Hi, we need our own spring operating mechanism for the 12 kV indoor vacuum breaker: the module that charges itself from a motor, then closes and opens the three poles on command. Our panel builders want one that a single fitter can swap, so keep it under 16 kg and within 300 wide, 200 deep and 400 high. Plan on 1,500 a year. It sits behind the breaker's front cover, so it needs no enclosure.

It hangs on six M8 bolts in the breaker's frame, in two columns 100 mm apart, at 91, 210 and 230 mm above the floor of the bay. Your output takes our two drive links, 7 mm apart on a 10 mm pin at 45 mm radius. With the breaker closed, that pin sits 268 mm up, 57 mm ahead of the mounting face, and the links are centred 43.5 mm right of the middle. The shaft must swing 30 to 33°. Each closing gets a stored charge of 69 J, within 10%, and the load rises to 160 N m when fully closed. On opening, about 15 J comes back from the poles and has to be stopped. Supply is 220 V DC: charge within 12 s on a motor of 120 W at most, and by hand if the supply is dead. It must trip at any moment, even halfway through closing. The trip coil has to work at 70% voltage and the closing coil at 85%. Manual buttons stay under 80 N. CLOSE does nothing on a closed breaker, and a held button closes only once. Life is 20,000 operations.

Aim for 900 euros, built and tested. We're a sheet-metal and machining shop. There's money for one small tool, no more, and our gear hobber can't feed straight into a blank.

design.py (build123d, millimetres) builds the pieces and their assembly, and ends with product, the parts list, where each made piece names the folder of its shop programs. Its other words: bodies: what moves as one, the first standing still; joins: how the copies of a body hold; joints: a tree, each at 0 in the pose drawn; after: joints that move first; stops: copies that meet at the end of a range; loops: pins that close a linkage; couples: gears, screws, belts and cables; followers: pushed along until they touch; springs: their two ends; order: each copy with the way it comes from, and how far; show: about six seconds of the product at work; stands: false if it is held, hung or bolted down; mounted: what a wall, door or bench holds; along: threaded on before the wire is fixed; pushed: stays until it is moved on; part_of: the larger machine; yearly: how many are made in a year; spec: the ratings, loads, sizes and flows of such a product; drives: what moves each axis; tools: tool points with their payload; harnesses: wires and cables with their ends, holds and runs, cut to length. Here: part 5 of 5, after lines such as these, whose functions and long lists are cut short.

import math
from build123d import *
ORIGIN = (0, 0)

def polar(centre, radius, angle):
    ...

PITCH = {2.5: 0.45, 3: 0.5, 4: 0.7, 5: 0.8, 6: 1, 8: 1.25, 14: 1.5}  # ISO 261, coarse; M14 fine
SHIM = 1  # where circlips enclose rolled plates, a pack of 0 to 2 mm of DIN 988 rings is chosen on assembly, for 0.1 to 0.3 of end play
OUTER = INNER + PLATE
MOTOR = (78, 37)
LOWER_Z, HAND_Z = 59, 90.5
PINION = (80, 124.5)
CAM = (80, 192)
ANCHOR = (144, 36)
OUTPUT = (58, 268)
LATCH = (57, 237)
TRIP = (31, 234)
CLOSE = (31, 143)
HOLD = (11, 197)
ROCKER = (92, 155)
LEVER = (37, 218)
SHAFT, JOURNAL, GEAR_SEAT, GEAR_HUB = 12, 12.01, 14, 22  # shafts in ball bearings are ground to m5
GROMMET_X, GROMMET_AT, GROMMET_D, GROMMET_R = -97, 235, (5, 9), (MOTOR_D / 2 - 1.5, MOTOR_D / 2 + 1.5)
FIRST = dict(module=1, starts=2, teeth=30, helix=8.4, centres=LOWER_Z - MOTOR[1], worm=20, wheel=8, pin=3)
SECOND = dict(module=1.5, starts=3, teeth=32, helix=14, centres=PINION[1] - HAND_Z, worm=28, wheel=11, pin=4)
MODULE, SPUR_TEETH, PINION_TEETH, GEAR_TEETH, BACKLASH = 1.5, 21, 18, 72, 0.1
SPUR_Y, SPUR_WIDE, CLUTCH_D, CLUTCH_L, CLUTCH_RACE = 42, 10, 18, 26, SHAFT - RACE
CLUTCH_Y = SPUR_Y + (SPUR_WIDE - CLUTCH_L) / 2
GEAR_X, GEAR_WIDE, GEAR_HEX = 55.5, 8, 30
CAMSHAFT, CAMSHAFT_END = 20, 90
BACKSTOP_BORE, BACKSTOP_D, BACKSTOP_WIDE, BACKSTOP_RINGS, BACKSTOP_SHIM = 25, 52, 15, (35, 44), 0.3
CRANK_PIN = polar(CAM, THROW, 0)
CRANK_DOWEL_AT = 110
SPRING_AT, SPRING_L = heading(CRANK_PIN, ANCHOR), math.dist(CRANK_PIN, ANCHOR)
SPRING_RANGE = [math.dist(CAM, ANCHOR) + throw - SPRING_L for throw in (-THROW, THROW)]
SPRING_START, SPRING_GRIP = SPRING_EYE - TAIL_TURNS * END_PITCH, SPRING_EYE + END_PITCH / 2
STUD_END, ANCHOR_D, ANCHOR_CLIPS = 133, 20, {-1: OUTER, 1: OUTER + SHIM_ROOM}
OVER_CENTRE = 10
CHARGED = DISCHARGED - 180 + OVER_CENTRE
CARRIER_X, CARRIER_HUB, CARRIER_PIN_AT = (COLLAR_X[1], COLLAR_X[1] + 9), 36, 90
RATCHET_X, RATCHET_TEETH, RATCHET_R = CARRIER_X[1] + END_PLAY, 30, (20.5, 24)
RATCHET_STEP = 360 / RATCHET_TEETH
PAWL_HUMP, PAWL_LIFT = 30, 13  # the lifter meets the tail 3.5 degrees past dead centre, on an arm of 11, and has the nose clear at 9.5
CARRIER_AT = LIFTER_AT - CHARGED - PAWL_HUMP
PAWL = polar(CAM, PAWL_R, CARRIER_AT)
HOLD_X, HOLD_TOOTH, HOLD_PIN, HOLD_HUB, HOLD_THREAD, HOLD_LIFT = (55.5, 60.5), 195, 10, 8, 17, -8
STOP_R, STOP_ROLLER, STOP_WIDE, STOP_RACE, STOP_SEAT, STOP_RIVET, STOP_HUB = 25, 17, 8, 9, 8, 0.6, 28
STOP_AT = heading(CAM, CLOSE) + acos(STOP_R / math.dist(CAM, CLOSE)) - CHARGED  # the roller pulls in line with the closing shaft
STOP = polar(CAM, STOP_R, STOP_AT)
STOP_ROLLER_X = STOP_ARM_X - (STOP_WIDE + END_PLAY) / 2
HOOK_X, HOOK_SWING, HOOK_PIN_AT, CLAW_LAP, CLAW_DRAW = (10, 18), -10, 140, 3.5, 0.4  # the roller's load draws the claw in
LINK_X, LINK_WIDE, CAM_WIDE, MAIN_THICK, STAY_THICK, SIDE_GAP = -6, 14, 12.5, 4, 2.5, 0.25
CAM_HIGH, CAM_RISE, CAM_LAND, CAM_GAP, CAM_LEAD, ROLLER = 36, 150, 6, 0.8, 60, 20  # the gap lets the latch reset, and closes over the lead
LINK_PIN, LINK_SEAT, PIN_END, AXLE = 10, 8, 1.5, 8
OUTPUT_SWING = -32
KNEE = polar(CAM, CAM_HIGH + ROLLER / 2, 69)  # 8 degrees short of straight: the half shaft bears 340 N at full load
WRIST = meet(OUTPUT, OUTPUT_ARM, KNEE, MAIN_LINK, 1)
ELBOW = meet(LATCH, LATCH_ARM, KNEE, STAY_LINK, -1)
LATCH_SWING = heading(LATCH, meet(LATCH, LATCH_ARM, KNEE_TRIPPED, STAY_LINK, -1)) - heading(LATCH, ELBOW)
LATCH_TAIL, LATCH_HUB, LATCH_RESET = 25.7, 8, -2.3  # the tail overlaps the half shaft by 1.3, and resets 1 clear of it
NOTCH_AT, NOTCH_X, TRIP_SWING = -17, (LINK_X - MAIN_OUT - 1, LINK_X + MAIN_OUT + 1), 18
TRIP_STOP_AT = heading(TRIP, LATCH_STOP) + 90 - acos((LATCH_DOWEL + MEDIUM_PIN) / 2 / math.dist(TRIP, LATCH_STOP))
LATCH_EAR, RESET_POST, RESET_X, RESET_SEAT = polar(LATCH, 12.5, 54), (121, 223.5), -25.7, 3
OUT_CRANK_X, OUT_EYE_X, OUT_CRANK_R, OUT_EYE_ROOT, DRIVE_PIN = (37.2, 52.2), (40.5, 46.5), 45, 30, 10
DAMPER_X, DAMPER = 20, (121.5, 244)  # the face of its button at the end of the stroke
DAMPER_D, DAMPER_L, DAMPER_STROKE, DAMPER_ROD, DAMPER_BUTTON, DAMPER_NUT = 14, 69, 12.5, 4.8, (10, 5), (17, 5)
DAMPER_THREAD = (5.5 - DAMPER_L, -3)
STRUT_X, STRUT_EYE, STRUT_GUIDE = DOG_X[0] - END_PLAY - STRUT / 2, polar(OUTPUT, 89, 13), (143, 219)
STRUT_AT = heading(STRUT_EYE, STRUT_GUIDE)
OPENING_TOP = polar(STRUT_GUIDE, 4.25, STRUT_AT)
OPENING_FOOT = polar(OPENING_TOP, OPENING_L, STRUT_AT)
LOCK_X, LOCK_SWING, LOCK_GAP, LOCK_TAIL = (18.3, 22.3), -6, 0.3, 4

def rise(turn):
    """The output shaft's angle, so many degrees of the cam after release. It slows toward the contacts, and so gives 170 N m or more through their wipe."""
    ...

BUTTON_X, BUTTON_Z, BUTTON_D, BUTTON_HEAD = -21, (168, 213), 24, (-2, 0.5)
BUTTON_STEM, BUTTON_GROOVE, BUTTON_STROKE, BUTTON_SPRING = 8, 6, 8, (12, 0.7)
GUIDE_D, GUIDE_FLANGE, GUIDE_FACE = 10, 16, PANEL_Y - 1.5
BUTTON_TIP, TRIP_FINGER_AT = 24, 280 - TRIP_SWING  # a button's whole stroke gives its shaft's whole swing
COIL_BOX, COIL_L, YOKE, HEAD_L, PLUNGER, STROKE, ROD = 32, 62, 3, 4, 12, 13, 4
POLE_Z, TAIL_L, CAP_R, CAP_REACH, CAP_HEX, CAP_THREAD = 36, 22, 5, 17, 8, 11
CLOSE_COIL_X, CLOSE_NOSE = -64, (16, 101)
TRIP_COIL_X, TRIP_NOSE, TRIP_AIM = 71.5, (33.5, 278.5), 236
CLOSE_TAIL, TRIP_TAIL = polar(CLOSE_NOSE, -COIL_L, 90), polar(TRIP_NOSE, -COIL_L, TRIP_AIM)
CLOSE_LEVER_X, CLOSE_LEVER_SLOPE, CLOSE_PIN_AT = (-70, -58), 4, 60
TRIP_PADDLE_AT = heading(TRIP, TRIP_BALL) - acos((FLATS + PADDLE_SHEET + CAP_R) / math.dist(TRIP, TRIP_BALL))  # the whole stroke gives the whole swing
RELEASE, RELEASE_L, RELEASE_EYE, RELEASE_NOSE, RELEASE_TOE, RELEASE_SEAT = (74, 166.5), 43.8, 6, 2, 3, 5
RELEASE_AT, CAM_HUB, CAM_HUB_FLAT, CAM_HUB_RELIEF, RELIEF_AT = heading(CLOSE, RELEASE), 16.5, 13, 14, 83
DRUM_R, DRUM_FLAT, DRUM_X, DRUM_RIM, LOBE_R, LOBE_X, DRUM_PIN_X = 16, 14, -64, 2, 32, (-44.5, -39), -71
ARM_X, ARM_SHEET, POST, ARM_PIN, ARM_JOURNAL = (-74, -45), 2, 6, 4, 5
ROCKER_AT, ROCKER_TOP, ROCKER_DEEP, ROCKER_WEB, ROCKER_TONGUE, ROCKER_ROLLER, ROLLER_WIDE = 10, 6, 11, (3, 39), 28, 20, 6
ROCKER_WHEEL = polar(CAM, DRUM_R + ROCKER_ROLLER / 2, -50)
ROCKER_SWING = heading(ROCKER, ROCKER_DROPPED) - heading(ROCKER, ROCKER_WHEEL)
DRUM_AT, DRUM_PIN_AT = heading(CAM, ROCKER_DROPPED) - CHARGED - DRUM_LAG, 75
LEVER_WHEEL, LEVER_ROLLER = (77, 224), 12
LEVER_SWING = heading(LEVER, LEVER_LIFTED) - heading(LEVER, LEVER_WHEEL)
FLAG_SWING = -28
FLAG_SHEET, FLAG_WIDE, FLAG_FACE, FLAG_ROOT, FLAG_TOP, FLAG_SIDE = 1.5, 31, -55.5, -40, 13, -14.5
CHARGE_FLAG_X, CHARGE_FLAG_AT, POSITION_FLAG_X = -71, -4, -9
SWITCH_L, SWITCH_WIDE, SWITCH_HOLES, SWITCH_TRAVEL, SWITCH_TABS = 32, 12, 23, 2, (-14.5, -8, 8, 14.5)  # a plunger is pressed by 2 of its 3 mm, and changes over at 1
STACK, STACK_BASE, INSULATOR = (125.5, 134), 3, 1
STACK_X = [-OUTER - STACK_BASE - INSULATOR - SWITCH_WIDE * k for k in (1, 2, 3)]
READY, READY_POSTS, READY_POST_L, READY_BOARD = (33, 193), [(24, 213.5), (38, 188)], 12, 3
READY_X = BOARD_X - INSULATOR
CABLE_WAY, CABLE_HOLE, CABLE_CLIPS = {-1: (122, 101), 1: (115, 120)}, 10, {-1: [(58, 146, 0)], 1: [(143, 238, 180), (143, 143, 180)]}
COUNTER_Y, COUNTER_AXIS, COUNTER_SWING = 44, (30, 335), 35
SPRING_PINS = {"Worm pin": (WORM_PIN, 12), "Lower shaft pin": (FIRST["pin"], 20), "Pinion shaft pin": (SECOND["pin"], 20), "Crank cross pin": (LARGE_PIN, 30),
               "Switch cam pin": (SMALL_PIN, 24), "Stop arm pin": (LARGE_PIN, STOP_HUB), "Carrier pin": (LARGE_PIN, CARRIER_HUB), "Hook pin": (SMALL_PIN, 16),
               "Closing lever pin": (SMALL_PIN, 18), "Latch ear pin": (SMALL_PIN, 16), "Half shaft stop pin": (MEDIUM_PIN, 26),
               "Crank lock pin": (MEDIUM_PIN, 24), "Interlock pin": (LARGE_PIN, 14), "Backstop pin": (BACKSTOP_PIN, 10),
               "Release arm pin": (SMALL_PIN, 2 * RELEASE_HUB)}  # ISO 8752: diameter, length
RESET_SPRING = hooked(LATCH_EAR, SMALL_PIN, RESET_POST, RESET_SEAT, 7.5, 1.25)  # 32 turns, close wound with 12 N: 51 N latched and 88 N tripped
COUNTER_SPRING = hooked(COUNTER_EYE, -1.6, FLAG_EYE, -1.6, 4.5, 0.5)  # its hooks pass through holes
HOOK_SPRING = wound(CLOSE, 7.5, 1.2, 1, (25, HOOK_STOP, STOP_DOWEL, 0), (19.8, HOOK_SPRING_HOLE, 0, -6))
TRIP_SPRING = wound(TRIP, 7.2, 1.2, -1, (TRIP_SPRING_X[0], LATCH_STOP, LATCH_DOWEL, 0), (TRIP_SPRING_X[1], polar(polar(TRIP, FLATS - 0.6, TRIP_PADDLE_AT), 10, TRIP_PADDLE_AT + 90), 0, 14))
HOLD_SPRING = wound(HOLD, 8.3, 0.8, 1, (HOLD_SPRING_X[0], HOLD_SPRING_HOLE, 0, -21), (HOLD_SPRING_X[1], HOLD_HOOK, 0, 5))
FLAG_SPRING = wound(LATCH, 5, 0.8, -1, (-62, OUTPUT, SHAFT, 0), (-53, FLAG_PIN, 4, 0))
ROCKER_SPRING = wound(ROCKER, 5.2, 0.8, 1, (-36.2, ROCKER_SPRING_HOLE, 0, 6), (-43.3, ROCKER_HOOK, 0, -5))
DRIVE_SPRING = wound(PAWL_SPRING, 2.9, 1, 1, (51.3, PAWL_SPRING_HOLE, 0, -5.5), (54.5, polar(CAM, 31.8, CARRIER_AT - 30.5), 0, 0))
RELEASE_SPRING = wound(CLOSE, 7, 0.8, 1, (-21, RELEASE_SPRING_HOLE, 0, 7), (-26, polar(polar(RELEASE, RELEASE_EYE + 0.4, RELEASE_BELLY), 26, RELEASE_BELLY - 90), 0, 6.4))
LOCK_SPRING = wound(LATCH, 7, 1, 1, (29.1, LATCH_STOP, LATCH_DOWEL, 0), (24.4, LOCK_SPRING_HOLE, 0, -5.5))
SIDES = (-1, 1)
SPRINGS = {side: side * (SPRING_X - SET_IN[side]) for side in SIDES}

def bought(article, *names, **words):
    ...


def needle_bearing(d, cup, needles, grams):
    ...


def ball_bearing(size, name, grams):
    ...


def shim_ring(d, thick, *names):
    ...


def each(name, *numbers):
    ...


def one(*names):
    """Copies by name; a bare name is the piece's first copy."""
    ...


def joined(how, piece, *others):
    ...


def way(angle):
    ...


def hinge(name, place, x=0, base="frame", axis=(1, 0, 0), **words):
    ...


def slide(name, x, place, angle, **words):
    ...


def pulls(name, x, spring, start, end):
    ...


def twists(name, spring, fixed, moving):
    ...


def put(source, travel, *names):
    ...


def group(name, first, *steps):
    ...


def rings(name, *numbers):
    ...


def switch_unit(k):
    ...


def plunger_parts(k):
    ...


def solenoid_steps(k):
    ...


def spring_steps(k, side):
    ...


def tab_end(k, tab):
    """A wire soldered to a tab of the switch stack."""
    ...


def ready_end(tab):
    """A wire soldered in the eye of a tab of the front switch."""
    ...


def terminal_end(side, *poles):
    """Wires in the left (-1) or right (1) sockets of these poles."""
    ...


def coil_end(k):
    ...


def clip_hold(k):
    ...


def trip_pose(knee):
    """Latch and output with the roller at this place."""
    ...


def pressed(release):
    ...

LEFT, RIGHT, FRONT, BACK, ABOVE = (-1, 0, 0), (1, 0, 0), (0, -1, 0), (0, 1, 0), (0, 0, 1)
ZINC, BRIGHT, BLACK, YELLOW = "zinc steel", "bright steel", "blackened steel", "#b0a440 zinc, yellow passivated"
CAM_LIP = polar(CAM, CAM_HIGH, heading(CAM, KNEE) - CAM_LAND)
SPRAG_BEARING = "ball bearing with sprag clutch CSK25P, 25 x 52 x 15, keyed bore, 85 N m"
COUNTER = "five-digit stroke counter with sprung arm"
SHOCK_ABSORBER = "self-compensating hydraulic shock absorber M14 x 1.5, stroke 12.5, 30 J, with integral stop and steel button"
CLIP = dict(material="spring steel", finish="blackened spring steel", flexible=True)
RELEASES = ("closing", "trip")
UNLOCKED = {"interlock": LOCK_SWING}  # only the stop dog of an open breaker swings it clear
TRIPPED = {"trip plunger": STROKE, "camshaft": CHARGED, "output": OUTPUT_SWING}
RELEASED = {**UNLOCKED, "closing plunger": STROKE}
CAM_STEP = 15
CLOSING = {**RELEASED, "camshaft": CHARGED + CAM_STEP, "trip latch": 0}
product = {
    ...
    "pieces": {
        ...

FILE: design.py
        **bought(COUNTER, "Counter", material="ABS", finish="#303236 plastic", grams=25),
        **bought(COUNTER, "Counter drums", material="ABS", finish="white plastic", grams=0.1),
        **bought(COUNTER, "Counter arm", material="steel", finish=ZINC, grams=7),
        **bought("double-deck spring terminal block, 12 poles with two sockets each, 1.5 mm2, 400 V 10 A, with fixing flange", "Terminal block", material="PA6", finish="#dcc8aa plastic", grams=20),
        **bought("nylon P-clip 4 mm, 10 wide, M4, black", "Cable clip", material="PA6", finish="black plastic", grams=0.55, flexible=True),
        **bought("push-in rubber grommet for a 10 mm hole, 10 x 6, 5 mm panel", "Grommet", material="rubber", finish="black rubber", grams=0.9),
        **bought("drawn cup roller clutch with two needle bearings HFL1226, 12 x 18 x 26", "Roller clutch", material="steel", finish=BRIGHT, grams=18),
        **bought(SHOCK_ABSORBER, "Damper", material="steel", finish=BLACK, grams=54,
                 threads=[{"male": True, "d": DAMPER_D, "pitch": PITCH[DAMPER_D], "from": [0, 0, DAMPER_THREAD[0]], "to": [0, 0, DAMPER_THREAD[1]]}]),
        **bought(SHOCK_ABSORBER, "Damper rod", material="hardened steel", finish=BRIGHT, grams=6.5),
        **bought("lock nut M14 x 1.5 for shock absorbers, 17 x 5", "Damper nut", material="steel", finish=BLACK, grams=4.5,
                 threads=[{"male": False, "d": DAMPER_D, "pitch": PITCH[DAMPER_D], "from": [0, 0, 0], "to": [0, 0, DAMPER_NUT[1]]}]),
        **needle_bearing(CAMSHAFT, "Needle cup", "Needles", grams=14),
        **needle_bearing(LINK_PIN, "Cam roller cup", "Cam roller needles", grams=4.8),
        **needle_bearing(STOP_RACE, "Stop roller cup", "Stop roller needles", grams=3),
        **bought("wrapped composite bush 20 x 23 x 20", "Hub bush", material="mild steel strip with sintered bronze and PTFE lining", finish="tin-plated steel", grams=15.2),
        **bought("large or penny washer ISO7093 M4, 12 x 1, zinc steel", "Retaining washer", material="steel", finish=ZINC, grams=0.77),
        **bought("shim ring DIN 988 4 x 8 x 1.1", "Retaining shim", material="steel", finish=BRIGHT, grams=0.33),
        **bought("conical spring washer DIN 6796 M6, 6.4 x 14 x 1.5", "Post washer", material="spring steel", finish=BLACK, grams=1.4),
        **bought("shim ring DIN 988 14 x 20 x 1.5", "Strut washer", material="steel", finish=BRIGHT, grams=1.9),
        **shim_ring(SHAFT, SHIM, "Trip shim", "Output shim"),
        **shim_ring(ANCHOR_D, SHIM, "Anchor shim"),
        **shim_ring(BACKSTOP_BORE, BACKSTOP_SHIM, "Backstop shim"),
        **bought("BEARING 6001", "Gear bearing outer", "Gear bearing inner"),
        **bought("BEARING 6201", "Closing bearing outer", "Closing bearing inner"),
        **ball_bearing("6201-2ZNR with snap ring, 12 x 32 x 10", "Locating", grams=39),
        **ball_bearing("F6801-2Z with flange, 12 x 21 x 5", "Trip", grams=7),
        **bought(SPRAG_BEARING, "Backstop bearing outer", material="bearing steel 100Cr6", finish=BRIGHT, grams=90),
        **bought(SPRAG_BEARING, "Backstop bearing inner", material="bearing steel 100Cr6", finish=BRIGHT, grams=50),
        **bought("square-ended low parallel key DIN6885-3 B 8 x 5 x 14, steel C45", "Backstop key", material="steel C45", finish=BRIGHT, grams=4.4),
        **bought("parallel key DIN6885 A 6 x 6 x 25, steel C45", "Cam key", material="steel C45", finish=BRIGHT, grams=6.7),
        **{name: {"bought": f"slotted spring pin ISO 8752 {d} x {length}, heavy duty", "material": "spring steel", "finish": "oiled spring steel", "grams": round(0.0037 * d * d * length, 2)}
           for name, (d, length) in SPRING_PINS.items()},
        **bought("shaft circlip DIN 471 8 x 0.8, groove 7.6 x 0.9", "Link circlip", grams=0.18, **CLIP),
        **bought("shaft circlip DIN 471 10 x 1, groove 9.6 x 1.1", "Pawl circlip", grams=0.43, **CLIP),
        **bought("shaft circlip DIN 471 12 x 1, groove 11.5 x 1.1", "Gearbox circlip", "Closing circlip", "Trip circlip", "Output circlip", "Interlock circlip", grams=0.5, **CLIP),
        **bought("shaft circlip DIN 471 20 x 1.2, groove 19 x 1.3", "Anchor circlip", grams=1.3, **CLIP),
        **bought("shaft circlip DIN 471 30 x 1.5, groove 28.6 x 1.6", "Hub circlip", grams=3.2, **CLIP),
        **bought("hardened dowel pin 6 m6 x 90, steel, DIN 6325", "Latch stop dowel", material="hardened steel, 60 HRC", finish=BRIGHT, grams=20),
        **bought("hardened dowel pin 8 m6 x 24, steel, DIN 6325", "Lifter dowel", material="hardened steel, 60 HRC", finish=BRIGHT, grams=9.4),
        **bought("spring lock washer M4, DIN 127 B, 4.1 x 7.6 x 0.9", "Housing lock washer", material="spring steel", finish=ZINC, grams=0.19),
        **bought("spring lock washer M8, DIN 127 B, 8.1 x 14.8 x 2", "Hanger lock washer", material="spring steel", finish=BLACK, grams=1.6),
        **bought("ISO2338 5x20", "Hook stop dowel", finish=BLACK),
        **bought("ISO7089 M8", "Spacer washer", finish=BLACK),
        **bought("DIN6799 5", "Lever clip", "Strut clip", finish=BLACK),
        **bought("DIN6799 6", "Button clip", finish=BLACK),
        **bought("DIN6799 9", "Plunger clip", finish=ZINC),
        **bought("ISO4017 M4x10", "Panel bolt", finish=YELLOW),
        **bought("ISO7089 M4", "Panel washer", finish=YELLOW),
        **{name: {"bought": article, "finish": ZINC} for article, *names in (  # screws and plain nuts take threadlocker, all but those of the earth stud
            ("ISO2338 4x14", "Carrier dowel"), ("ISO2338 4x30", "Rocker tie"), ("ISO2338 4x32", "Flag dowel"),
            ("ISO2338 5x12", "Gearbox dowel"), ("ISO2338 5x32", "Guide dowel"), ("ISO7380 M6x12", "Damper block screw"), ("ISO7089 M6", "Axle washer"), ("ISO7089 M12", "Crank washer"),
            ("ISO4762 M3x6", "Solenoid screw"), ("ISO4762 M3x14", "Paddle screw"), ("ISO4762 M4x12", "Block screw"), ("ISO4762 M4x20", "Upper carrier screw"), ("ISO4762 M5x6", "Tie screw"),
            ("ISO4762 M6x16", "Post screw", "Pinch screw"), ("ISO4762 M5x25", "Earth stud"), ("ISO4762 M6x12", "Gearbox screw"), ("ISO7380 M4x10", "Housing screw", "Cover screw"), ("ISO7380 M6x16", "Bracket screw"),
            ("ISO7045 M2.5x5", "Nameplate screw"), ("ISO7045 M3x5", "Counter screw"), ("ISO7045 M3x8", "Panel screw", "Terminal screw"), ("ISO7045 M3x16", "Switch screw"),
            ("ISO7045 M4x6", "Retaining screw"), ("ISO7045 M4x8", "Clip screw"), ("ISO10642 M4x20", "Lower carrier screw"), ("ISO10642 M4x25", "Standoff screw"),
            ("ROD M3x50", "Stack stud"), ("ISO4017 M4x12", "Motor screw"),
            ("ISO4017 M8x16", "Spacer bolt"), ("ISO4032 M3", "Stack nut"), ("ISO4032 M4", "Rod nut"), ("ISO4032 M5", "Earth nut"), ("ISO4032 M6", "Axle nut"), ("ISO4032 M8", "Spacer nut"),
            ("ISO7040 M8", "Hanger nut"), ("ISO7089 M5", "Earth washer"), ("ISO7089 M8", "Hanger washer")) for name in names},
    },
    "bodies": {  # caged needles are listed with the shafts that they roll on
        "frame": one("Left plate"),
        "camshaft": one("Camshaft", "Closing cam", "Cam key", "Stop arm", "Stop stud", "Stop roller needles", "Stop arm pin", "Switch cam", "Switch cam pin", "Pawl carrier",
                        "Carrier pin", "Pawl stud", *each("Carrier dowel", 1, 2), "Drive pawl spring", "Needles", "Backstop bearing inner", "Backstop key", *each("Backstop shim", 1, 2), *each("Spring crank", 1, 2),
                        *each("Crank pin", 1, 2), *each("Crank cross pin", 1, 2), *each("Crank lock pin", 1, 2), *each("Hanger washer", 1, 3), *each("Hanger lock washer", 1, 3), *each("Hanger nut", 1, 3)),
        "stop roller": one("Stop roller", "Stop roller cup"),
        "pinion shaft": one("Pinion shaft", "Pinion", "Second worm wheel", *each("Pinion shaft pin", 1, 2), *each("Gear bearing inner", 5, 6)),
        "large gear": one("Large gear", "Ratchet hub", "Hub bush", "Hub circlip"),
        "clutch gear": one("Clutch gear", "Roller clutch"),
        "hand shaft": one("Hand worm shaft", *each("Gearbox circlip", 2, 3), *each("Gear bearing inner", 3, 4)),
        "lower shaft": one("Lower shaft", "Spur gear", "First worm wheel", "Gearbox circlip", *each("Lower shaft pin", 1, 2), *each("Gear bearing inner", 1, 2)),
        "rotor": one("Motor shaft", "Motor worm", "Worm pin"),
        "drive pawl": one("Drive pawl"),
        "holding pawl": one("Holding pawl"),
        **{f"hanger {k}": [f"Spring hanger-{k}", f"Hanger bush-{k}"] for k in (1, 2, 3, 4)},
        "closing shaft": one("Closing shaft", "Closing hook", "Hook pin", "Closing lever", "Closing lever pin", "Interlock pin", *each("Closing circlip", 1, 2, 3, 4),
                             "Closing bearing inner", "Locating bearing inner", "Release arm", "Release arm pin", "Release stud", "Release spring"),
        "release pawl": one("Release pawl"),
        "interlock": one("Interlock lever"),
        "half shaft": one("Half shaft", "Half shaft stop pin", "Half shaft sleeve", "Trip paddle", "Overcurrent paddle", "Paddle screw", "Push finger", "Trip shim", *each("Trip circlip", 1, 2, 3),
                          *each("Trip bearing inner", 1, 2)),
        "trip latch": one("Trip latch", "Latch ear pin", *each("Latch stud", 1, 2), *each("Link circlip", 1, 2)),
        "restraining links": one(*each("Restraining link", 1, 2), "Knee pin", "Cam roller needles", *each("Link circlip", 3, 4)),
        "cam roller": one("Cam roller", "Cam roller cup"),
        "main links": one(*each("Main link", 1, 2), "Wrist pin", *each("Link circlip", 5, 6)),
        "output": one("Output shaft", "Output lever", "Stop dog", "Long output sleeve", "Short output sleeve", "Output crank", "Position flag", *each("Output circlip", 1, 2),
                      "Pinch screw", "Crank washer", "Output shim", "Strut pin", "Strut clip"),
        "strut": one("Spring strut", "Strut washer"),
        "damper rod": one("Damper rod"),
        "closing button": one("Button-1", "Button clip-1"),
        "trip button": one("Button-2", "Button clip-2"),
        "closing plunger": plunger_parts(1),
        "trip plunger": plunger_parts(2),
        "switch rocker": one("Switch rocker", "Rocker tie", "Rocker stud"),
        "rocker roller": one("Rocker roller"),
        "charge lever": one("Charge lever", "Charge link", "Charge pin", "Charge sleeve", "Switch stud"),
        "charge roller": one("Charge roller"),
        "charge flag": one("Charge flag", "Flag dowel"),
        **{f"switch {k}": [f"Microswitch plunger-{k}"] for k in (1, 2, 3, 4)},
        "counter": one("Counter arm"),
    },
    "joins": [
        *joined("press", "Left plate", "Output bush", "Gear bearing outer-5", "Closing bearing outer", "Trip bearing outer", "Reset post", *each("Lever post", 1, 2)),
        *joined("press", "Right plate", "Output bush-2", "Gear bearing outer-6", "Locating bearing outer", "Trip bearing outer-2", "Lifter dowel", "Latch stop dowel", "Hook stop dowel"),
        *joined("press", "Damper block", "Guide dowel"),
        *joined("press", "Button panel", *each("Button guide", 1, 2)),
        *joined("press", "Gearbox front", *each("Gear bearing outer", 1, 3), *each("Gearbox dowel", 1, 3)),
        *joined("press", "Gearbox wall", *each("Gear bearing outer", 2, 4), *each("Gearbox dowel", 2, 4)),
        *joined("press", "Motor shaft", "Worm pin"),
        *joined("press", "Lower shaft", *each("Gear bearing inner", 1, 2), *each("Lower shaft pin", 1, 2)),
        *joined("press", "Hand worm shaft", *each("Gear bearing inner", 3, 4)),
        *joined("press", "Clutch gear", "Roller clutch"),
        *joined("press", "Pinion shaft", *each("Gear bearing inner", 5, 6), *each("Pinion shaft pin", 1, 2)),
        *joined("press", "Ratchet hub", "Hub bush"),
        *joined("press", "Bearing housing", "Needle cup"),
        *joined("press", "Backstop housing", "Backstop bearing outer", *each("Backstop pin", 1, 2)),
        *joined("press", "Camshaft", "Backstop bearing inner", "Switch cam pin", "Stop arm pin", "Carrier pin", *each("Crank cross pin", 1, 2)),
        *joined("press", "Pawl carrier", "Pawl stud", *each("Carrier dowel", 1, 2)),
        *joined("stake", "Stop arm", "Stop stud"),
        *joined("press", "Stop roller", "Stop roller cup"),
        *joined("press", "Cam roller", "Cam roller cup"),
        *joined("press", "Closing hook", "Hook pin", "Interlock pin"),
        *joined("press", "Closing shaft", "Hook pin", "Closing lever pin", "Release arm pin", "Closing bearing inner", "Locating bearing inner"),
        *joined("press", "Release arm", "Release arm pin", "Release stud"),
        *joined("press", "Closing lever", "Closing lever pin"),
        *joined("press", "Half shaft", "Half shaft stop pin", "Push finger", *each("Trip bearing inner", 1, 2)),
        *joined("press", "Trip latch", "Latch ear pin", *each("Latch stud", 1, 2)),
        *joined("press", "Knee pin", *each("Restraining link", 1, 2)),
        *joined("press", "Wrist pin", *each("Main link", 1, 2)),
        *joined("clamp", "Output shaft", "Output crank"),
        *joined("press", "Switch rocker", "Rocker tie", "Rocker stud"),
        *joined("press", "Charge lever", "Charge pin", "Switch stud"),
        *joined("press", "Charge link", "Charge pin"),
        *joined("press", "Charge flag", "Flag dowel"),
        *[[f"{a}-{k}", f"{b}-{k}", how] for k in (1, 2) for a, b, how in (
            ("Crank pin", "Spring crank", "press"), ("Solenoid core", "Solenoid head", "press"), ("Push rod", "Plunger", "press"),
            ("Crank lock pin", "Spring crank", "press"), ("Solenoid yoke", "Solenoid head", "stake"), ("Winding", "Bobbin", "glue"), ("Coil wrap", "Bobbin", "glue"))],
        *[[f"Hanger bush-{k}", f"Spring hanger-{k}", "press"] for k in (1, 2, 3, 4)],
    ],
    "joints": [
        hinge("interlock", LATCH, sum(LOCK_X) / 2, range=[LOCK_SWING, 0]),
        slide("closing plunger", CLOSE_COIL_X, CLOSE_TAIL, 90, range=[0, STROKE], after=UNLOCKED),
        slide("trip plunger", TRIP_COIL_X, TRIP_TAIL, TRIP_AIM, range=[0, STROKE]),
        hinge("closing shaft", CLOSE, range=[HOOK_SWING, 0], after=UNLOCKED),
        hinge("half shaft", TRIP, range=[0, TRIP_SWING]),
        hinge("release pawl", RELEASE, BUTTON_X, "closing shaft", range=[-13, 8]),
        slide("closing button", BUTTON_X, (GUIDE_FACE, BUTTON_Z[0]), 0, range=[0, BUTTON_STROKE], after=RELEASED),
        slide("trip button", BUTTON_X, (GUIDE_FACE, BUTTON_Z[1]), 0, range=[0, BUTTON_STROKE], after={"trip plunger": STROKE}),
        hinge("camshaft", CAM, after=RELEASED),
        hinge("stop roller", STOP, STOP_ROLLER_X, "camshaft"),
        hinge("large gear", CAM, GEAR_X),
        hinge("pinion shaft", PINION),
        hinge("clutch gear", (CLUTCH_Y + CLUTCH_L / 2, HAND_Z), axis=BACK),
        hinge("hand shaft", (SPUR_Y, HAND_Z), axis=BACK),
        hinge("lower shaft", (SPUR_Y, LOWER_Z), axis=BACK),
        hinge("rotor", MOTOR, -OUTER),
        hinge("drive pawl", PAWL, RATCHET_X, "camshaft", range=[0, PAWL_LIFT]),
        hinge("holding pawl", HOLD, HOLD_X[0], range=[HOLD_LIFT, 0]),
        *[hinge(f"hanger {2 * k}", ANCHOR, SPRINGS[side]) for k, side in enumerate(SIDES, 1)],
        *[slide(f"hanger {2 * k - 1}", SPRINGS[side], polar(CRANK_PIN, SPRING_L / 2, SPRING_AT), SPRING_AT + 180, on=f"hanger {2 * k}", range=SPRING_RANGE) for k, side in enumerate(SIDES, 1)],
        hinge("output", OUTPUT, range=[OUTPUT_SWING, 0], after=CLOSING),
        hinge("strut", STRUT_EYE, STRUT_X, "output"),
        slide("damper rod", DAMPER_X, polar(DAMPER, DAMPER_STROKE, 270), 270, range=[0, DAMPER_STROKE]),
        hinge("trip latch", LATCH, LINK_X, range=[LATCH_RESET, LATCH_SWING], after=TRIPPED),
        hinge("restraining links", ELBOW, LINK_X, "trip latch"),
        hinge("main links", WRIST, LINK_X, "output"),
        hinge("cam roller", KNEE, LINK_X, "main links"),
        hinge("switch rocker", ROCKER, sum(ARM_X) / 2, range=[0, ROCKER_SWING]),
        hinge("charge lever", LEVER, sum(ARM_X) / 2, range=[0, LEVER_SWING]),
        hinge("rocker roller", ROCKER_WHEEL, ARM_X[1] - ARM_SHEET - ROLLER_WIDE / 2, "switch rocker"),
        hinge("charge roller", LEVER_WHEEL, sum(LOBE_X) / 2, "charge lever"),
        hinge("charge flag", OUTPUT, CHARGE_FLAG_X + FLAG_WIDE / 2, "output", range=[FLAG_SWING, -OUTPUT_SWING]),
        *[slide(f"switch {k}", x + SWITCH_WIDE / 2, STACK, 90, range=[0, SWITCH_TRAVEL]) for k, x in enumerate(STACK_X, 1)],
        slide("switch 4", READY_X - SWITCH_WIDE / 2, READY, 0, range=[0, SWITCH_TRAVEL]),
        hinge("counter", COUNTER_AXIS, 5, range=[0, COUNTER_SWING], after={**CLOSING, "output": rise(CAM_STEP)}),
    ],
    "stops": [{"joint": joint, "at": at, "between": one(*pair)} for joint, at, *pair in (
        ("damper rod", DAMPER_STROKE, "Damper rod", "Damper"), ("output", OUTPUT_SWING, "Stop dog", "Damper rod"), ("interlock", 0, "Interlock lever", "Interlock pin"),
        ("drive pawl", PAWL_LIFT, "Drive pawl", "Carrier dowel-2"), ("trip latch", LATCH_RESET, "Trip latch", "Latch stop dowel"),
        ("closing shaft", 0, "Closing hook", "Hook stop dowel"), ("half shaft", 0, "Half shaft stop pin", "Latch stop dowel"), ("charge lever", 0, "Charge lever", "Latch axle"),
        ("closing plunger", 0, "Rod nut-1", "Solenoid core-1"), ("closing plunger", STROKE, "Plunger-1", "Solenoid core-1"),
        ("trip plunger", 0, "Rod nut-2", "Solenoid core-2"), ("trip plunger", STROKE, "Plunger-2", "Solenoid core-2"),
        ("closing button", 0, "Button clip-1", "Button guide-1"), ("closing button", BUTTON_STROKE, "Button-1", "Button guide-1"),
        ("trip button", 0, "Button clip-2", "Button guide-2"), ("trip button", BUTTON_STROKE, "Button-2", "Button guide-2"))],
    "loops": [{"between": ["main links", "restraining links"], "at": [LINK_X, *KNEE], "axis": [1, 0, 0]},
              {"between": ["strut", "frame"], "type": "slot", "at": [STRUT_X, *STRUT_GUIDE], "axis": [1, 0, 0], "along": way(STRUT_AT)},
              *[{"between": [f"hanger {2 * k - 1}", "camshaft"], "at": [SPRINGS[side], *CRANK_PIN], "axis": [1, 0, 0]} for k, side in enumerate(SIDES, 1)]],
    "couples": [
        {"follows": "pinion shaft", "drive": "large gear", "ratio": -GEAR_TEETH / PINION_TEETH, "between": one("Pinion", "Large gear")},
        {"follows": "hand shaft", "drive": "pinion shaft", "ratio": -SECOND["teeth"] / SECOND["starts"], "between": one("Hand worm shaft", "Second worm wheel")},
        {"follows": "clutch gear", "drive": "hand shaft", "ratio": 1, "between": one("Roller clutch", "Hand worm shaft"), "friction": True},  # one way: the handle overruns it
        {"follows": "lower shaft", "drive": "clutch gear", "ratio": -1, "between": one("Spur gear", "Clutch gear")},
        {"follows": "rotor", "drive": "lower shaft", "ratio": FIRST["teeth"] / FIRST["starts"], "between": one("Motor worm", "First worm wheel")},
    ],
    "followers": [{"joint": joint, "between": one(*pair), "toward": toward} for joint, toward, *pair in (
        ("closing shaft", 1, "Closing lever", "Striker cap-1"), ("half shaft", -1, "Trip paddle", "Striker cap-2"), ("release pawl", -1, "Release pawl", "Closing cam", "Button-1"),
        ("holding pawl", 1, "Holding pawl", "Large gear"), ("drive pawl", -1, "Drive pawl", "Ratchet hub", "Lifter dowel"),
        ("damper rod", -1, "Damper rod", "Stop dog"), ("interlock", 1, "Interlock lever", "Stop dog", "Interlock pin"),
        ("switch rocker", 1, "Rocker roller", "Switch cam"), ("charge lever", -1, "Charge roller", "Switch cam"), ("charge flag", 1, "Flag dowel", "Charge lever"),
        *[(f"switch {k}", 1, f"Microswitch plunger-{k}", "Switch rocker" if k < 4 else "Switch stud") for k in (1, 2, 3, 4)])]
    + [{"joint": "output", "between": one("Cam roller", "Closing cam"), "pushed": True}],
    "springs": [
        *[{"copy": f"Closing spring-{k}", "from": [f"hanger {2 * k}", [SPRINGS[side], *polar(ANCHOR, -SPRING_GRIP, SPRING_AT)]],
           "to": [f"hanger {2 * k - 1}", [SPRINGS[side], *polar(CRANK_PIN, SPRING_GRIP, SPRING_AT)]]} for k, side in enumerate(SIDES, 1)],
        *[{"copy": f"Plunger spring-{k}", "from": [body, [x, *polar(tail, -TAIL_L, aim)]], "to": ["frame", [x, *tail]]}
          for k, body, x, tail, aim in ((1, "closing plunger", CLOSE_COIL_X, CLOSE_TAIL, 90), (2, "trip plunger", TRIP_COIL_X, TRIP_TAIL, TRIP_AIM))],
        *[{"copy": f"Button spring-{k}", "from": [f"{name} button", [BUTTON_X, BUTTON_HEAD[1], z]], "to": ["frame", [BUTTON_X, GUIDE_FACE, z]]} for k, name, z in zip((1, 2), RELEASES, BUTTON_Z)],
        {"copy": "Opening spring-1", "from": ["frame", [STRUT_X, *OPENING_TOP]], "to": ["strut", [STRUT_X, *OPENING_FOOT]]},
        pulls("Reset spring", RESET_X, RESET_SPRING, "trip latch", "frame"),
        pulls("Counter spring", POSITION_FLAG_X + FLAG_SHEET / 2, COUNTER_SPRING, "counter", "output"),
        twists("Hook spring", HOOK_SPRING, "frame", "closing shaft"),
        twists("Release spring", RELEASE_SPRING, "closing shaft", "release pawl"),
        twists("Interlock spring", LOCK_SPRING, "frame", "interlock"),
        twists("Half shaft spring", TRIP_SPRING, "frame", "half shaft"),
        twists("Holding pawl spring", HOLD_SPRING, "frame", "holding pawl"),
        twists("Drive pawl spring", DRIVE_SPRING, "camshaft", "drive pawl"),
        twists("Switch rocker spring", ROCKER_SPRING, "frame", "switch rocker"),
        twists("Flag spring", FLAG_SPRING, "output", "charge flag"),
    ],
    "drives": [{"joint": "large gear", "by": one("Motor", "Motor shaft"), "rated": 60, "peak": 120, "speed": 23, "brake": False}],
    "tools": [{"on": "Output crank-1", "at": [sum(OUT_CRANK_X) / 2, *polar(OUTPUT, OUT_CRANK_R, 0)], "payload_kg": 6}],  # the three poles' moving mass
    # Supplies, from the breaker's 220 V DC control board: the motor takes 0.8 A behind a 2 A breaker, each release coil 1.2 A for 60 ms behind its own.
    # Every lead ends on the terminal block, whose free sockets take the breaker's loom; the frame is earthed at the M5 stud.
    # All four switches are pressed until full charge. Tabs 0 and 1 of each are its NC pair, tabs 2 and 3 its NO pair: the stack is wired NO, the front switch NC.
    # Motor: poles 3 (+) and 4 (-), stack switches 1 and 2, which open at full charge, poles 7 and 8, and its own leads.
    # Closing: pole 11, the front switch, which shuts at full charge, pole 12, the breaker's "open" contact, and the coil on poles 1 and 2.
    # Trip: the breaker's "closed" contact, and the coil on poles 9 and 10. Stack switch 3 signals "not charged" on poles 5 and 6.
    "harnesses": [
        {"name": "Motor leads",
         "ends": {"m": {"on": "Motor-1", "by": "lead", "at": [GROMMET_X, *polar(MOTOR, GROMMET_R[1], GROMMET_AT)], "out": [-2, *polar(ORIGIN, 1, GROMMET_AT)]},
                  "x": terminal_end(1, 7, 8)},
         "runs": [{"via": ["m", 353, [-115, 57, 10], [-126, 58, 16], [-128, 72, 20], [-128, 90, 26], [-128, 102, 37], [-128, 101, 50], [-129, 89, 51], [-132, 79, 39], [-133, 71, 28],
                           [-132, 58, 30], [-132, 56, 43], [-136, 68, 51], [-137, 83, 46], [-136, 91, 33], [-133, 94, 21], [-122, 105, 16], [-106, 112, 24], [-62, 113, 44], [-50, 108, 60], [-44, 96, 74], "x"],
                   "dressed": True}],
         "wires": [["M+", "m.1", "x.7", "0.75 mm2 red 600 V", 0.8], ["M-", "m.2", "x.8", "0.75 mm2 black 600 V", 0.8]]},
        {"name": "Switch loom", "after": "Microswitch-1",
         "ends": {"x": terminal_end(1, 3, 4, 5, 6), "m": terminal_end(-1, 7, 8), **{f"s{k}{tab}": tab_end(k, tab) for k in (1, 2, 3) for tab in (2, 3)}},
         "holds": {"fan": {"at": [-53, 100, 90], "along": [0, 1, 0.6]}, "fork": {"at": [-53, 118, 99], "along": [0, 1, 0.1]}},
         "runs": [["x", 20, "fan"], ["m", 27, "fan"], {"via": ["fan", 21, "fork"], "cover": "sleeve"},
                  *[["fork", length, end] for end, length in (("s12", 24), ("s13", 29), ("s22", 22), ("s23", 28), ("s32", 29), ("s33", 35))]],
         "wires": [[net, pole, f"{end}.1", "0.5 mm2 black 600 V", 0.8] for net, pole, end in (
             ("L+", "x.3", "s13"), ("L-", "x.4", "s23"), ("S1", "x.5", "s32"), ("S2", "x.6", "s33"), ("M+", "m.7", "s12"), ("M-", "m.8", "s22"))]},
        {"name": "Front switch leads", "after": "Microswitch-4",
         "ends": {"a": ready_end(0), "b": ready_end(1), "x": terminal_end(1, 11, 12)},
         "holds": {"fork": {"at": [-41, 25, 187], "along": way(-25)}, "clip": clip_hold(1)},
         "runs": [["a", 34, [-42, 13.5, 203], "fork"], ["b", 26, "fork"], {"via": ["fork", 56, [-40, 36, 177], [-38, 50, 163], "clip"], "dressed": True},
                  {"via": ["clip", 79, [-39, 60, 128], [-42, 72, 117], [-42, 88, 113], [-42, 94, 104], [-42, 90, 96], "x"], "dressed": True}],
         "wires": [["Close", "x.11", "a.1", "0.5 mm2 black", 1.2], ["Ready", "x.12", "b.1", "0.5 mm2 black", 1.2]]},
        {"name": "Closing coil leads",
         "ends": {"c": coil_end(1), "x": terminal_end(-1, 1, 2)},
         "runs": [{"via": ["c", 175, [-43, 18, 81], [-43, 25, 68], [-43, 26, 42], [-51, 30, 33], [-57, 40, 36], [-58, 41, 52], [-58, 45, 68], [-66, 60, 72], [-70, 74, 72], [-72, 93, 73], [-61, 94, 75], "x"],
                   "dressed": True}],
         "wires": [["Closing+", "c.1", "x.1", "0.5 mm2 black", 1.2], ["Closing-", "c.2", "x.2", "0.5 mm2 black", 1.2]]},
        {"name": "Trip coil leads",
         "ends": {"c": coil_end(2), "x": terminal_end(1, 9, 10)},
         "holds": {"upper": clip_hold(2), "lower": clip_hold(3)},
         "runs": [{"via": ["c", 116, [TRIP_COIL_X, 72, 278], [66, 116, 276], [44, 141, 262], "upper", 95, "lower", 181, [45, 138, 124], [50, 122, 120],
                           *[[x, *CABLE_WAY[1]] for x in (40, 28, 2)], *[[x, *CABLE_WAY[-1]] for x in (-26, -38)], [-45, 114, 95], [-45, 100, 86], "x"], "dressed": True}],
         "wires": [["Trip+", "c.1", "x.9", "0.5 mm2 black", 1.2], ["Trip-", "c.2", "x.10", "0.5 mm2 black", 1.2]]},
    ],
    "order": [
        {"put": one("Left plate")},
        put(RIGHT, 15, "Bearing housing", "Output bush"),
        put(LEFT, 5, *each("Housing lock washer", 1, 2, 3)),
        put(LEFT, 15, *each("Housing screw", 1, 2, 3), "Reset post", *each("Lever post", 1, 2)),
        put(LEFT, 15, "Needle cup", "Needles"),
        *[put(LEFT, 15, *rings(name, k)) for name, k in (("Gear", 5), ("Closing", 1), ("Trip", 1))],
        put(LEFT, 10, "Terminal block", "Grommet-1", "Cable clip-1"),
        put(LEFT, 10, "Clip screw-1", *each("Terminal screw", 1, 2)),
        put(RIGHT, 30, "Earth stud"),
        *[put(LEFT, 25, name) for name in ("Earth nut-1", "Earth washer-1", "Earth washer-2", "Earth nut-2")],
        group("motor", ["Motor", "Motor shaft", "Motor grommet"], put(RIGHT, 40, "Motor worm"), put(ABOVE, 15, "Worm pin")),
        put(LEFT, 50, "@motor"),
        put(RIGHT, 15, *each("Motor screw", 1, 2, 3, 4)),
        group("lower shaft", ["Lower shaft"], put(FRONT, 90, "First worm wheel"), put(FRONT, 65, "Spur gear"), put(RIGHT, 25, *each("Lower shaft pin", 1, 2))),
        group("clutch", ["Clutch gear"], put(FRONT, 30, "Roller clutch")),
        group("hand shaft", ["Hand worm shaft"], put(FRONT, 80, "@clutch"), put(FRONT, 65, "Gearbox circlip-3")),
        group("gearbox", ["Gearbox wall"], put(BACK, 10, *rings("Gear", 2)), put(BACK, 10, *rings("Gear", 4)), put(FRONT, 20, "@lower shaft"), put(FRONT, 20, "@hand shaft"),
              put(BACK, 5, *each("Gearbox circlip", 1, 2)), put(BACK, 5, "Thrust cover"), put(BACK, 12, *each("Cover screw", 1, 2, 3, 4)),
              put(FRONT, 45, "Gearbox front"), put(FRONT, 30, *rings("Gear", 1)), put(FRONT, 30, *rings("Gear", 3))),
        {"put": ["@gearbox"], "path": [[0, 0, 3], [80, 0, 0]]},
        put(LEFT, 15, *each("Gearbox dowel", 1, 2), *each("Gearbox screw", 1, 2)),
        put(ABOVE, 10, "Second worm wheel"),
        put(RIGHT, 60, "Pinion shaft"),
        put(ABOVE, 22, "Pinion shaft pin-1"),
        put(RIGHT, 40, *each("Frame spacer", 1, 2)),
        put(LEFT, 5, *each("Spacer washer", 1, 2)),
        put(LEFT, 20, *each("Spacer bolt", 1, 2)),
        *[group(name.lower(), [name], put(LEFT, 15, f"{name} cup", f"{name} needles")) for name in ("Stop roller", "Cam roller")],
        group("stop arm", ["Stop arm"], put(LEFT, 10, "@stop roller"), put(LEFT, 15, "Stop stud")),
        group("camshaft", ["Camshaft"], put(LEFT, 120, "@stop arm"), put(way(STOP_AT + 90), 30, "Stop arm pin"), put(RIGHT, 65, "Backstop shim-1"), put(BACK, 10, "Cam key", "Backstop key"),
              put(LEFT, 95, "Closing cam")),
        put(RIGHT, 70, "@camshaft"),
        group("half shaft", ["Half shaft"], put(way(TRIP_FINGER_AT), 15, "Push finger"), put(way(TRIP_STOP_AT), 15, "Half shaft stop pin")),
        group("trip latch", ["Trip latch"], put(LEFT, 10, "Latch ear pin"), *[{"put": [f"Latch stud-{k}"], "path": [[-10 * side, 0, 0], [0, 0, -15]]} for k, side in enumerate(SIDES, 1)]),

        group("linkage", ["Restraining link-1"], *[put(RIGHT, 45, name) for name in ("Knee pin", "Main link-1", "Wrist pin", "@cam roller", "Output lever", "Main link-2", "@trip latch", "Restraining link-2")],
              put(LEFT, 5, *each("Link circlip", 1, 3, 5)), put(RIGHT, 5, *each("Link circlip", 2, 4, 6))),
        put(way(25), 120, "@linkage"),
        put(way(25), 15, "Reset spring"),
        put(FRONT, 75, "Long output sleeve", "Axle sleeve"),
        put(RIGHT, 105, "Output shaft", "Latch axle"),
        put(RIGHT, 50, "@half shaft"),
        group("position flag", ["Position flag"], put(BACK, 60, "Stop dog")),
        put(RIGHT, 60, "@position flag"),
        put(RIGHT, 30, "Short output sleeve"),
        group("closing hook", ["Closing hook"], put(RIGHT, 10, "Interlock pin")),
        group("closing shaft", ["Closing shaft"], put(RIGHT, 65, "@closing hook"), put(way(HOOK_PIN_AT), 20, "Hook pin"), put(RIGHT, 60, "Hook spring"), put(RIGHT, 50, "Closing circlip-4")),
        group("release", ["Release arm"], *[put(LEFT, 15, name) for name in ("Release pawl", "Release stud", "Release spring")]),
        put(FRONT, 85, "@release"),
        put(RIGHT, 70, "@closing shaft"),
        put(way(RELEASE_AT + 90), 20, "Release arm pin"),
        *[put(RIGHT, 30, name) for name in ("Interlock lever", "Interlock circlip", "Interlock spring")],
        group("right plate", ["Right plate"], put(LEFT, 30, "Backstop housing", "Output bush-2", "Panel block"),
              *[put(RIGHT, 15, *each(name, 4, 5, 6)) for name in ("Housing lock washer", "Housing screw")], put(RIGHT, 15, *each("Backstop pin", 1, 2)),
              put(RIGHT, 40, "Lifter dowel", "Hook stop dowel", "Block screw")),
        # The plate goes on over sliding fits only. Its ball bearings follow, pressed by both rings while each shaft is backed at its far end
        put(RIGHT, 95, "@right plate"),
        put(RIGHT, 50, *each("Gearbox dowel", 3, 4), *each("Gearbox screw", 3, 4, 5, 6, 7), *each("Spacer nut", 1, 2), "Tie screw", "Axle washer"),
        *[put(RIGHT, 55, *rings(name, k)) for name, k in (("Gear", 6), ("Locating", 1), ("Trip", 2), ("Backstop", 1))],  # the backstop runs free the way the springs are charged
        put(RIGHT, 50, "Trip shim"),
        put(RIGHT, 75, "Latch stop dowel", "Axle nut-2", "Closing circlip-2", "Trip circlip-2", "Backstop shim-2", *each("Retaining shim", 1, 2)),
        put(RIGHT, 10, "Grommet-2", *each("Cable clip", 2, 3), *each("Retaining washer", 1, 2, 3)),
        put(RIGHT, 10, *each("Retaining screw", 1, 2, 3), *each("Clip screw", 2, 3)),
        group("strut", ["Spring strut"], *[put(way(STRUT_AT + 180), 170, name) for name in ("Strut washer", "Opening spring")]),
        group("damper", ["Damper block"], put(ABOVE, 60, "Damper", "Damper rod"), put(ABOVE, 30, "Damper nut"), put(way(STRUT_AT), 85, "@strut")),
        put(BACK, 70, "@damper"),
        put(RIGHT, 35, "Guide dowel", *each("Damper block screw", 1, 2)),
        put(LEFT, 20, "Strut pin"),
        put(BACK, 10, "Strut clip"),
        put(RIGHT, 170, "Anchor rod"),
        *[put(RIGHT, 100, name) for name in ("Anchor shim", "Anchor circlip-2")],
        put(LEFT, 100, "Anchor circlip-1", "Closing circlip-1", "Trip circlip-1"),
        put(RIGHT, 10, "Pawl post"),
        *[put(LEFT, 18, name) for name in ("Post washer", "Post screw")],
        group("buttons", ["Button panel"], *[put(FRONT, 25, *each(name, 1, 2)) for name in ("Button guide", "Button spring", "Button")], put(RIGHT, 15, *each("Button clip", 1, 2))),
        put(FRONT, 40, "@buttons"),
        put(LEFT, 10, *each("Panel screw", 1, 2)),
        *[put(FRONT, 15, name) for name in ("Panel washer", "Panel bolt")],
        group("pawl carrier", ["Pawl carrier"], put(RIGHT, 15, "Drive pawl", *each("Carrier dowel", 1, 2)), put(RIGHT, 20, "Pawl stud", "Drive pawl spring")),
        put(RIGHT, 55, "@pawl carrier"),
        put(way(CARRIER_AT + CARRIER_PIN_AT + 180), 42, "Carrier pin"),
        put(RIGHT, 25, "Pinion", "Output crank"),
        put(ABOVE, 22, "Pinch screw"),
        *[put(RIGHT, 10, name) for name in ("Crank washer", "Output shim")],
        put(way(270), 22, "Pinion shaft pin-2"),
        group("large gear", ["Ratchet hub"], put(RIGHT, 25, "Hub bush", "Large gear"), put(RIGHT, 10, "Hub circlip")),
        put(RIGHT, 45, "@large gear"),
        put(RIGHT, 50, "Half shaft sleeve"),
        put(RIGHT, 35, "Output circlip-2", "Holding pawl spring", "Half shaft spring"),
        put(RIGHT, 10, "Holding pawl"),
        put(RIGHT, 25, "Pawl circlip", "Trip circlip-3"),
        *[put(way(TRIP_PADDLE_AT), 22, name) for name in ("Trip paddle", "Overcurrent paddle")],
        put(way(TRIP_PADDLE_AT + 180), 22, "Paddle screw"),
        put(LEFT, 20, "Closing lever"),
        put(way(CLOSE_PIN_AT + 180), 22, "Closing lever pin"),
        put(LEFT, 55, "Closing circlip-3", "Switch cam", "Switch rocker spring", "Switch base", *each("Carrier standoff", 1, 2)),
        put(way(DRUM_AT + DRUM_PIN_AT + 180), 26, "Switch cam pin"),
        group("switch rocker", ["Switch rocker"], put(LEFT, 35, "Rocker tie", "Rocker roller"), put(LEFT, 10, "Rocker stud")),
        put(LEFT, 50, "@switch rocker"),
        group("indicator", ["Charge lever"], put(RIGHT, 10, "Charge roller"), put(RIGHT, 40, "Charge pin"), put(LEFT, 30, "Charge sleeve", "Switch stud"),
              put(ABOVE, 40, "Charge flag"), put(BACK, 12, "Flag spring"), put(LEFT, 35, "Flag dowel"), put(LEFT, 25, "Charge link")),
        put(LEFT, 55, "@indicator"),
        put(LEFT, 10, "Axle nut", "Output circlip-1", "Insulating sheet-1", "Switch carrier"),
        put(way(160), 10, *each("Lever clip", 1, 2)),
        put(LEFT, 22, "Upper carrier screw", "Lower carrier screw"),
        put(LEFT, 5, "Insulating sheet-3"),
        *[put(LEFT, 45, *switch_unit(k)) for k in (1, 2, 3, 4)],
        put(LEFT, 5, "Insulating sheet-2"),
        put(LEFT, 50, *each("Stack stud", 1, 2), *each("Switch screw", 1, 2)),
        put(LEFT, 5, *each("Stack nut", 1, 2)),
        *solenoid_steps(1),
        *solenoid_steps(2),
        put(LEFT, 10, "Solenoid bracket"),
        put(LEFT, 20, *each("Bracket screw", 1, 2)),
        put(FRONT, 40, "@solenoid 1"),
        put(BACK, 7, *each("Solenoid screw", 1, 2)),
        put(RIGHT, 10, *each("Bracket standoff", 1, 2)),
        put(RIGHT, 10, "Top bracket"),
        put(RIGHT, 30, *each("Standoff screw", 1, 2)),
        put(RIGHT, 20, "@solenoid 2"),
        put(LEFT, 7, *each("Solenoid screw", 3, 4)),
        put(FRONT, 20, "Counter", "Counter drums", "Counter arm"),
        put(FRONT, 10, *each("Counter screw", 1, 2), "Nameplate"),
        put(FRONT, 10, *each("Nameplate screw", 1, 2)),
        put(LEFT, 10, "Counter spring"),
        *[step for k, side in ((1, LEFT), (2, RIGHT)) for step in (
            group(f"crank {k}", [f"Spring crank-{k}"], put(side, 15, f"Crank pin-{k}"), put(BACK, 26, f"Crank lock pin-{k}")),
            put(side, 15, f"@crank {k}"), put(way(CRANK_DOWEL_AT), 35, f"Crank cross pin-{k}"), *spring_steps(k, side))],
    ],
    "show": [  # charging takes 8 s, closing and opening about 50 ms each
        {"move": {"large gear": CHARGED - OVER_CENTRE, "camshaft": CHARGED - OVER_CENTRE}, "seconds": 1.5, "steady": True},
        {"move": {"large gear": 10 * RATCHET_STEP, "camshaft": CHARGED}, "seconds": 0.15, "steady": True},
        *pressed("trip"),
        *[{"move": {**trip_pose(polar(CAM_LIP, ROLLER / 2 + 0.5, a)), "counter": COUNTER_SWING * (80 - a) / 140}, "seconds": 0.06, "steady": True} for a in range(70, -51, -20)],
        {"move": {"trip latch": LATCH_RESET, "output": OUTPUT_SWING, "counter": COUNTER_SWING}, "seconds": 0.15, "steady": True},  # charged, it resets at once; discharged, by its ramp as charging ends
        {"move": {"trip button": 0}, "seconds": 0.2},
        {"move": {"trip plunger": 0}, "seconds": 0.4},
        *pressed("closing"),
        *[{"move": {"camshaft": CHARGED + a, "trip latch": 0, "output": rise(a), "counter": COUNTER_SWING * rise(a) / OUTPUT_SWING}, "seconds": 0.08, "steady": True} for a in range(CAM_STEP, CAM_RISE + 1, CAM_STEP)],
        {"move": {"camshaft": 29 * RATCHET_STEP}, "seconds": 0.35, "steady": True},  # the cranks swing on past the bottom, and the backstop holds them
        {"move": {"closing plunger": 0}, "seconds": 0.3},  # the hook falls back, though the button is still held
        {"move": {"closing button": 0}, "seconds": 0.2},
        {"move": {"large gear": 11 * RATCHET_STEP, "camshaft": 360}, "seconds": 0.6, "steady": True},
    ],
    "spec": {"grams": 14000,
             "size": [265, 181, 359], "volts": 220, "amps": 0.8, "watts": 120, "ip": "IP00",
             "swap": {"pull": list(FRONT), "grip": "Gearbox front-1", "release": "six M8 bolts", "live": False, "tools": True},
             "mates": [["Left plate-1", "holes 20"], ["Right plate-1", "holes 20"], ["Earth stud-1", "M5"]],
             # A solenoid gives 40 N at mid stroke. The closing one strikes 2.6 short of its pole, with 65 N at 85 % of the voltage, and so frees the hook under the load that the backstop locks in
             "work": [{"drive": "closing plunger", "by": "motor", "out": "closing shaft", "travel": -HOOK_SWING, "newtons": 900, "rated": 40},
                      {"drive": "trip plunger", "by": "motor", "out": "half shaft", "travel": TRIP_SWING, "newtons": 660, "rated": 40}],  # N mm; the half shaft needs 400, and gets that at 70 % of the voltage
             "loads": [{"joint": "camshaft", "newton_metres": 82}, {"joint": "output", "newton_metres": 160}]},  # the cranks caught on the backstop; three contact springs, with the rebound of closing
}
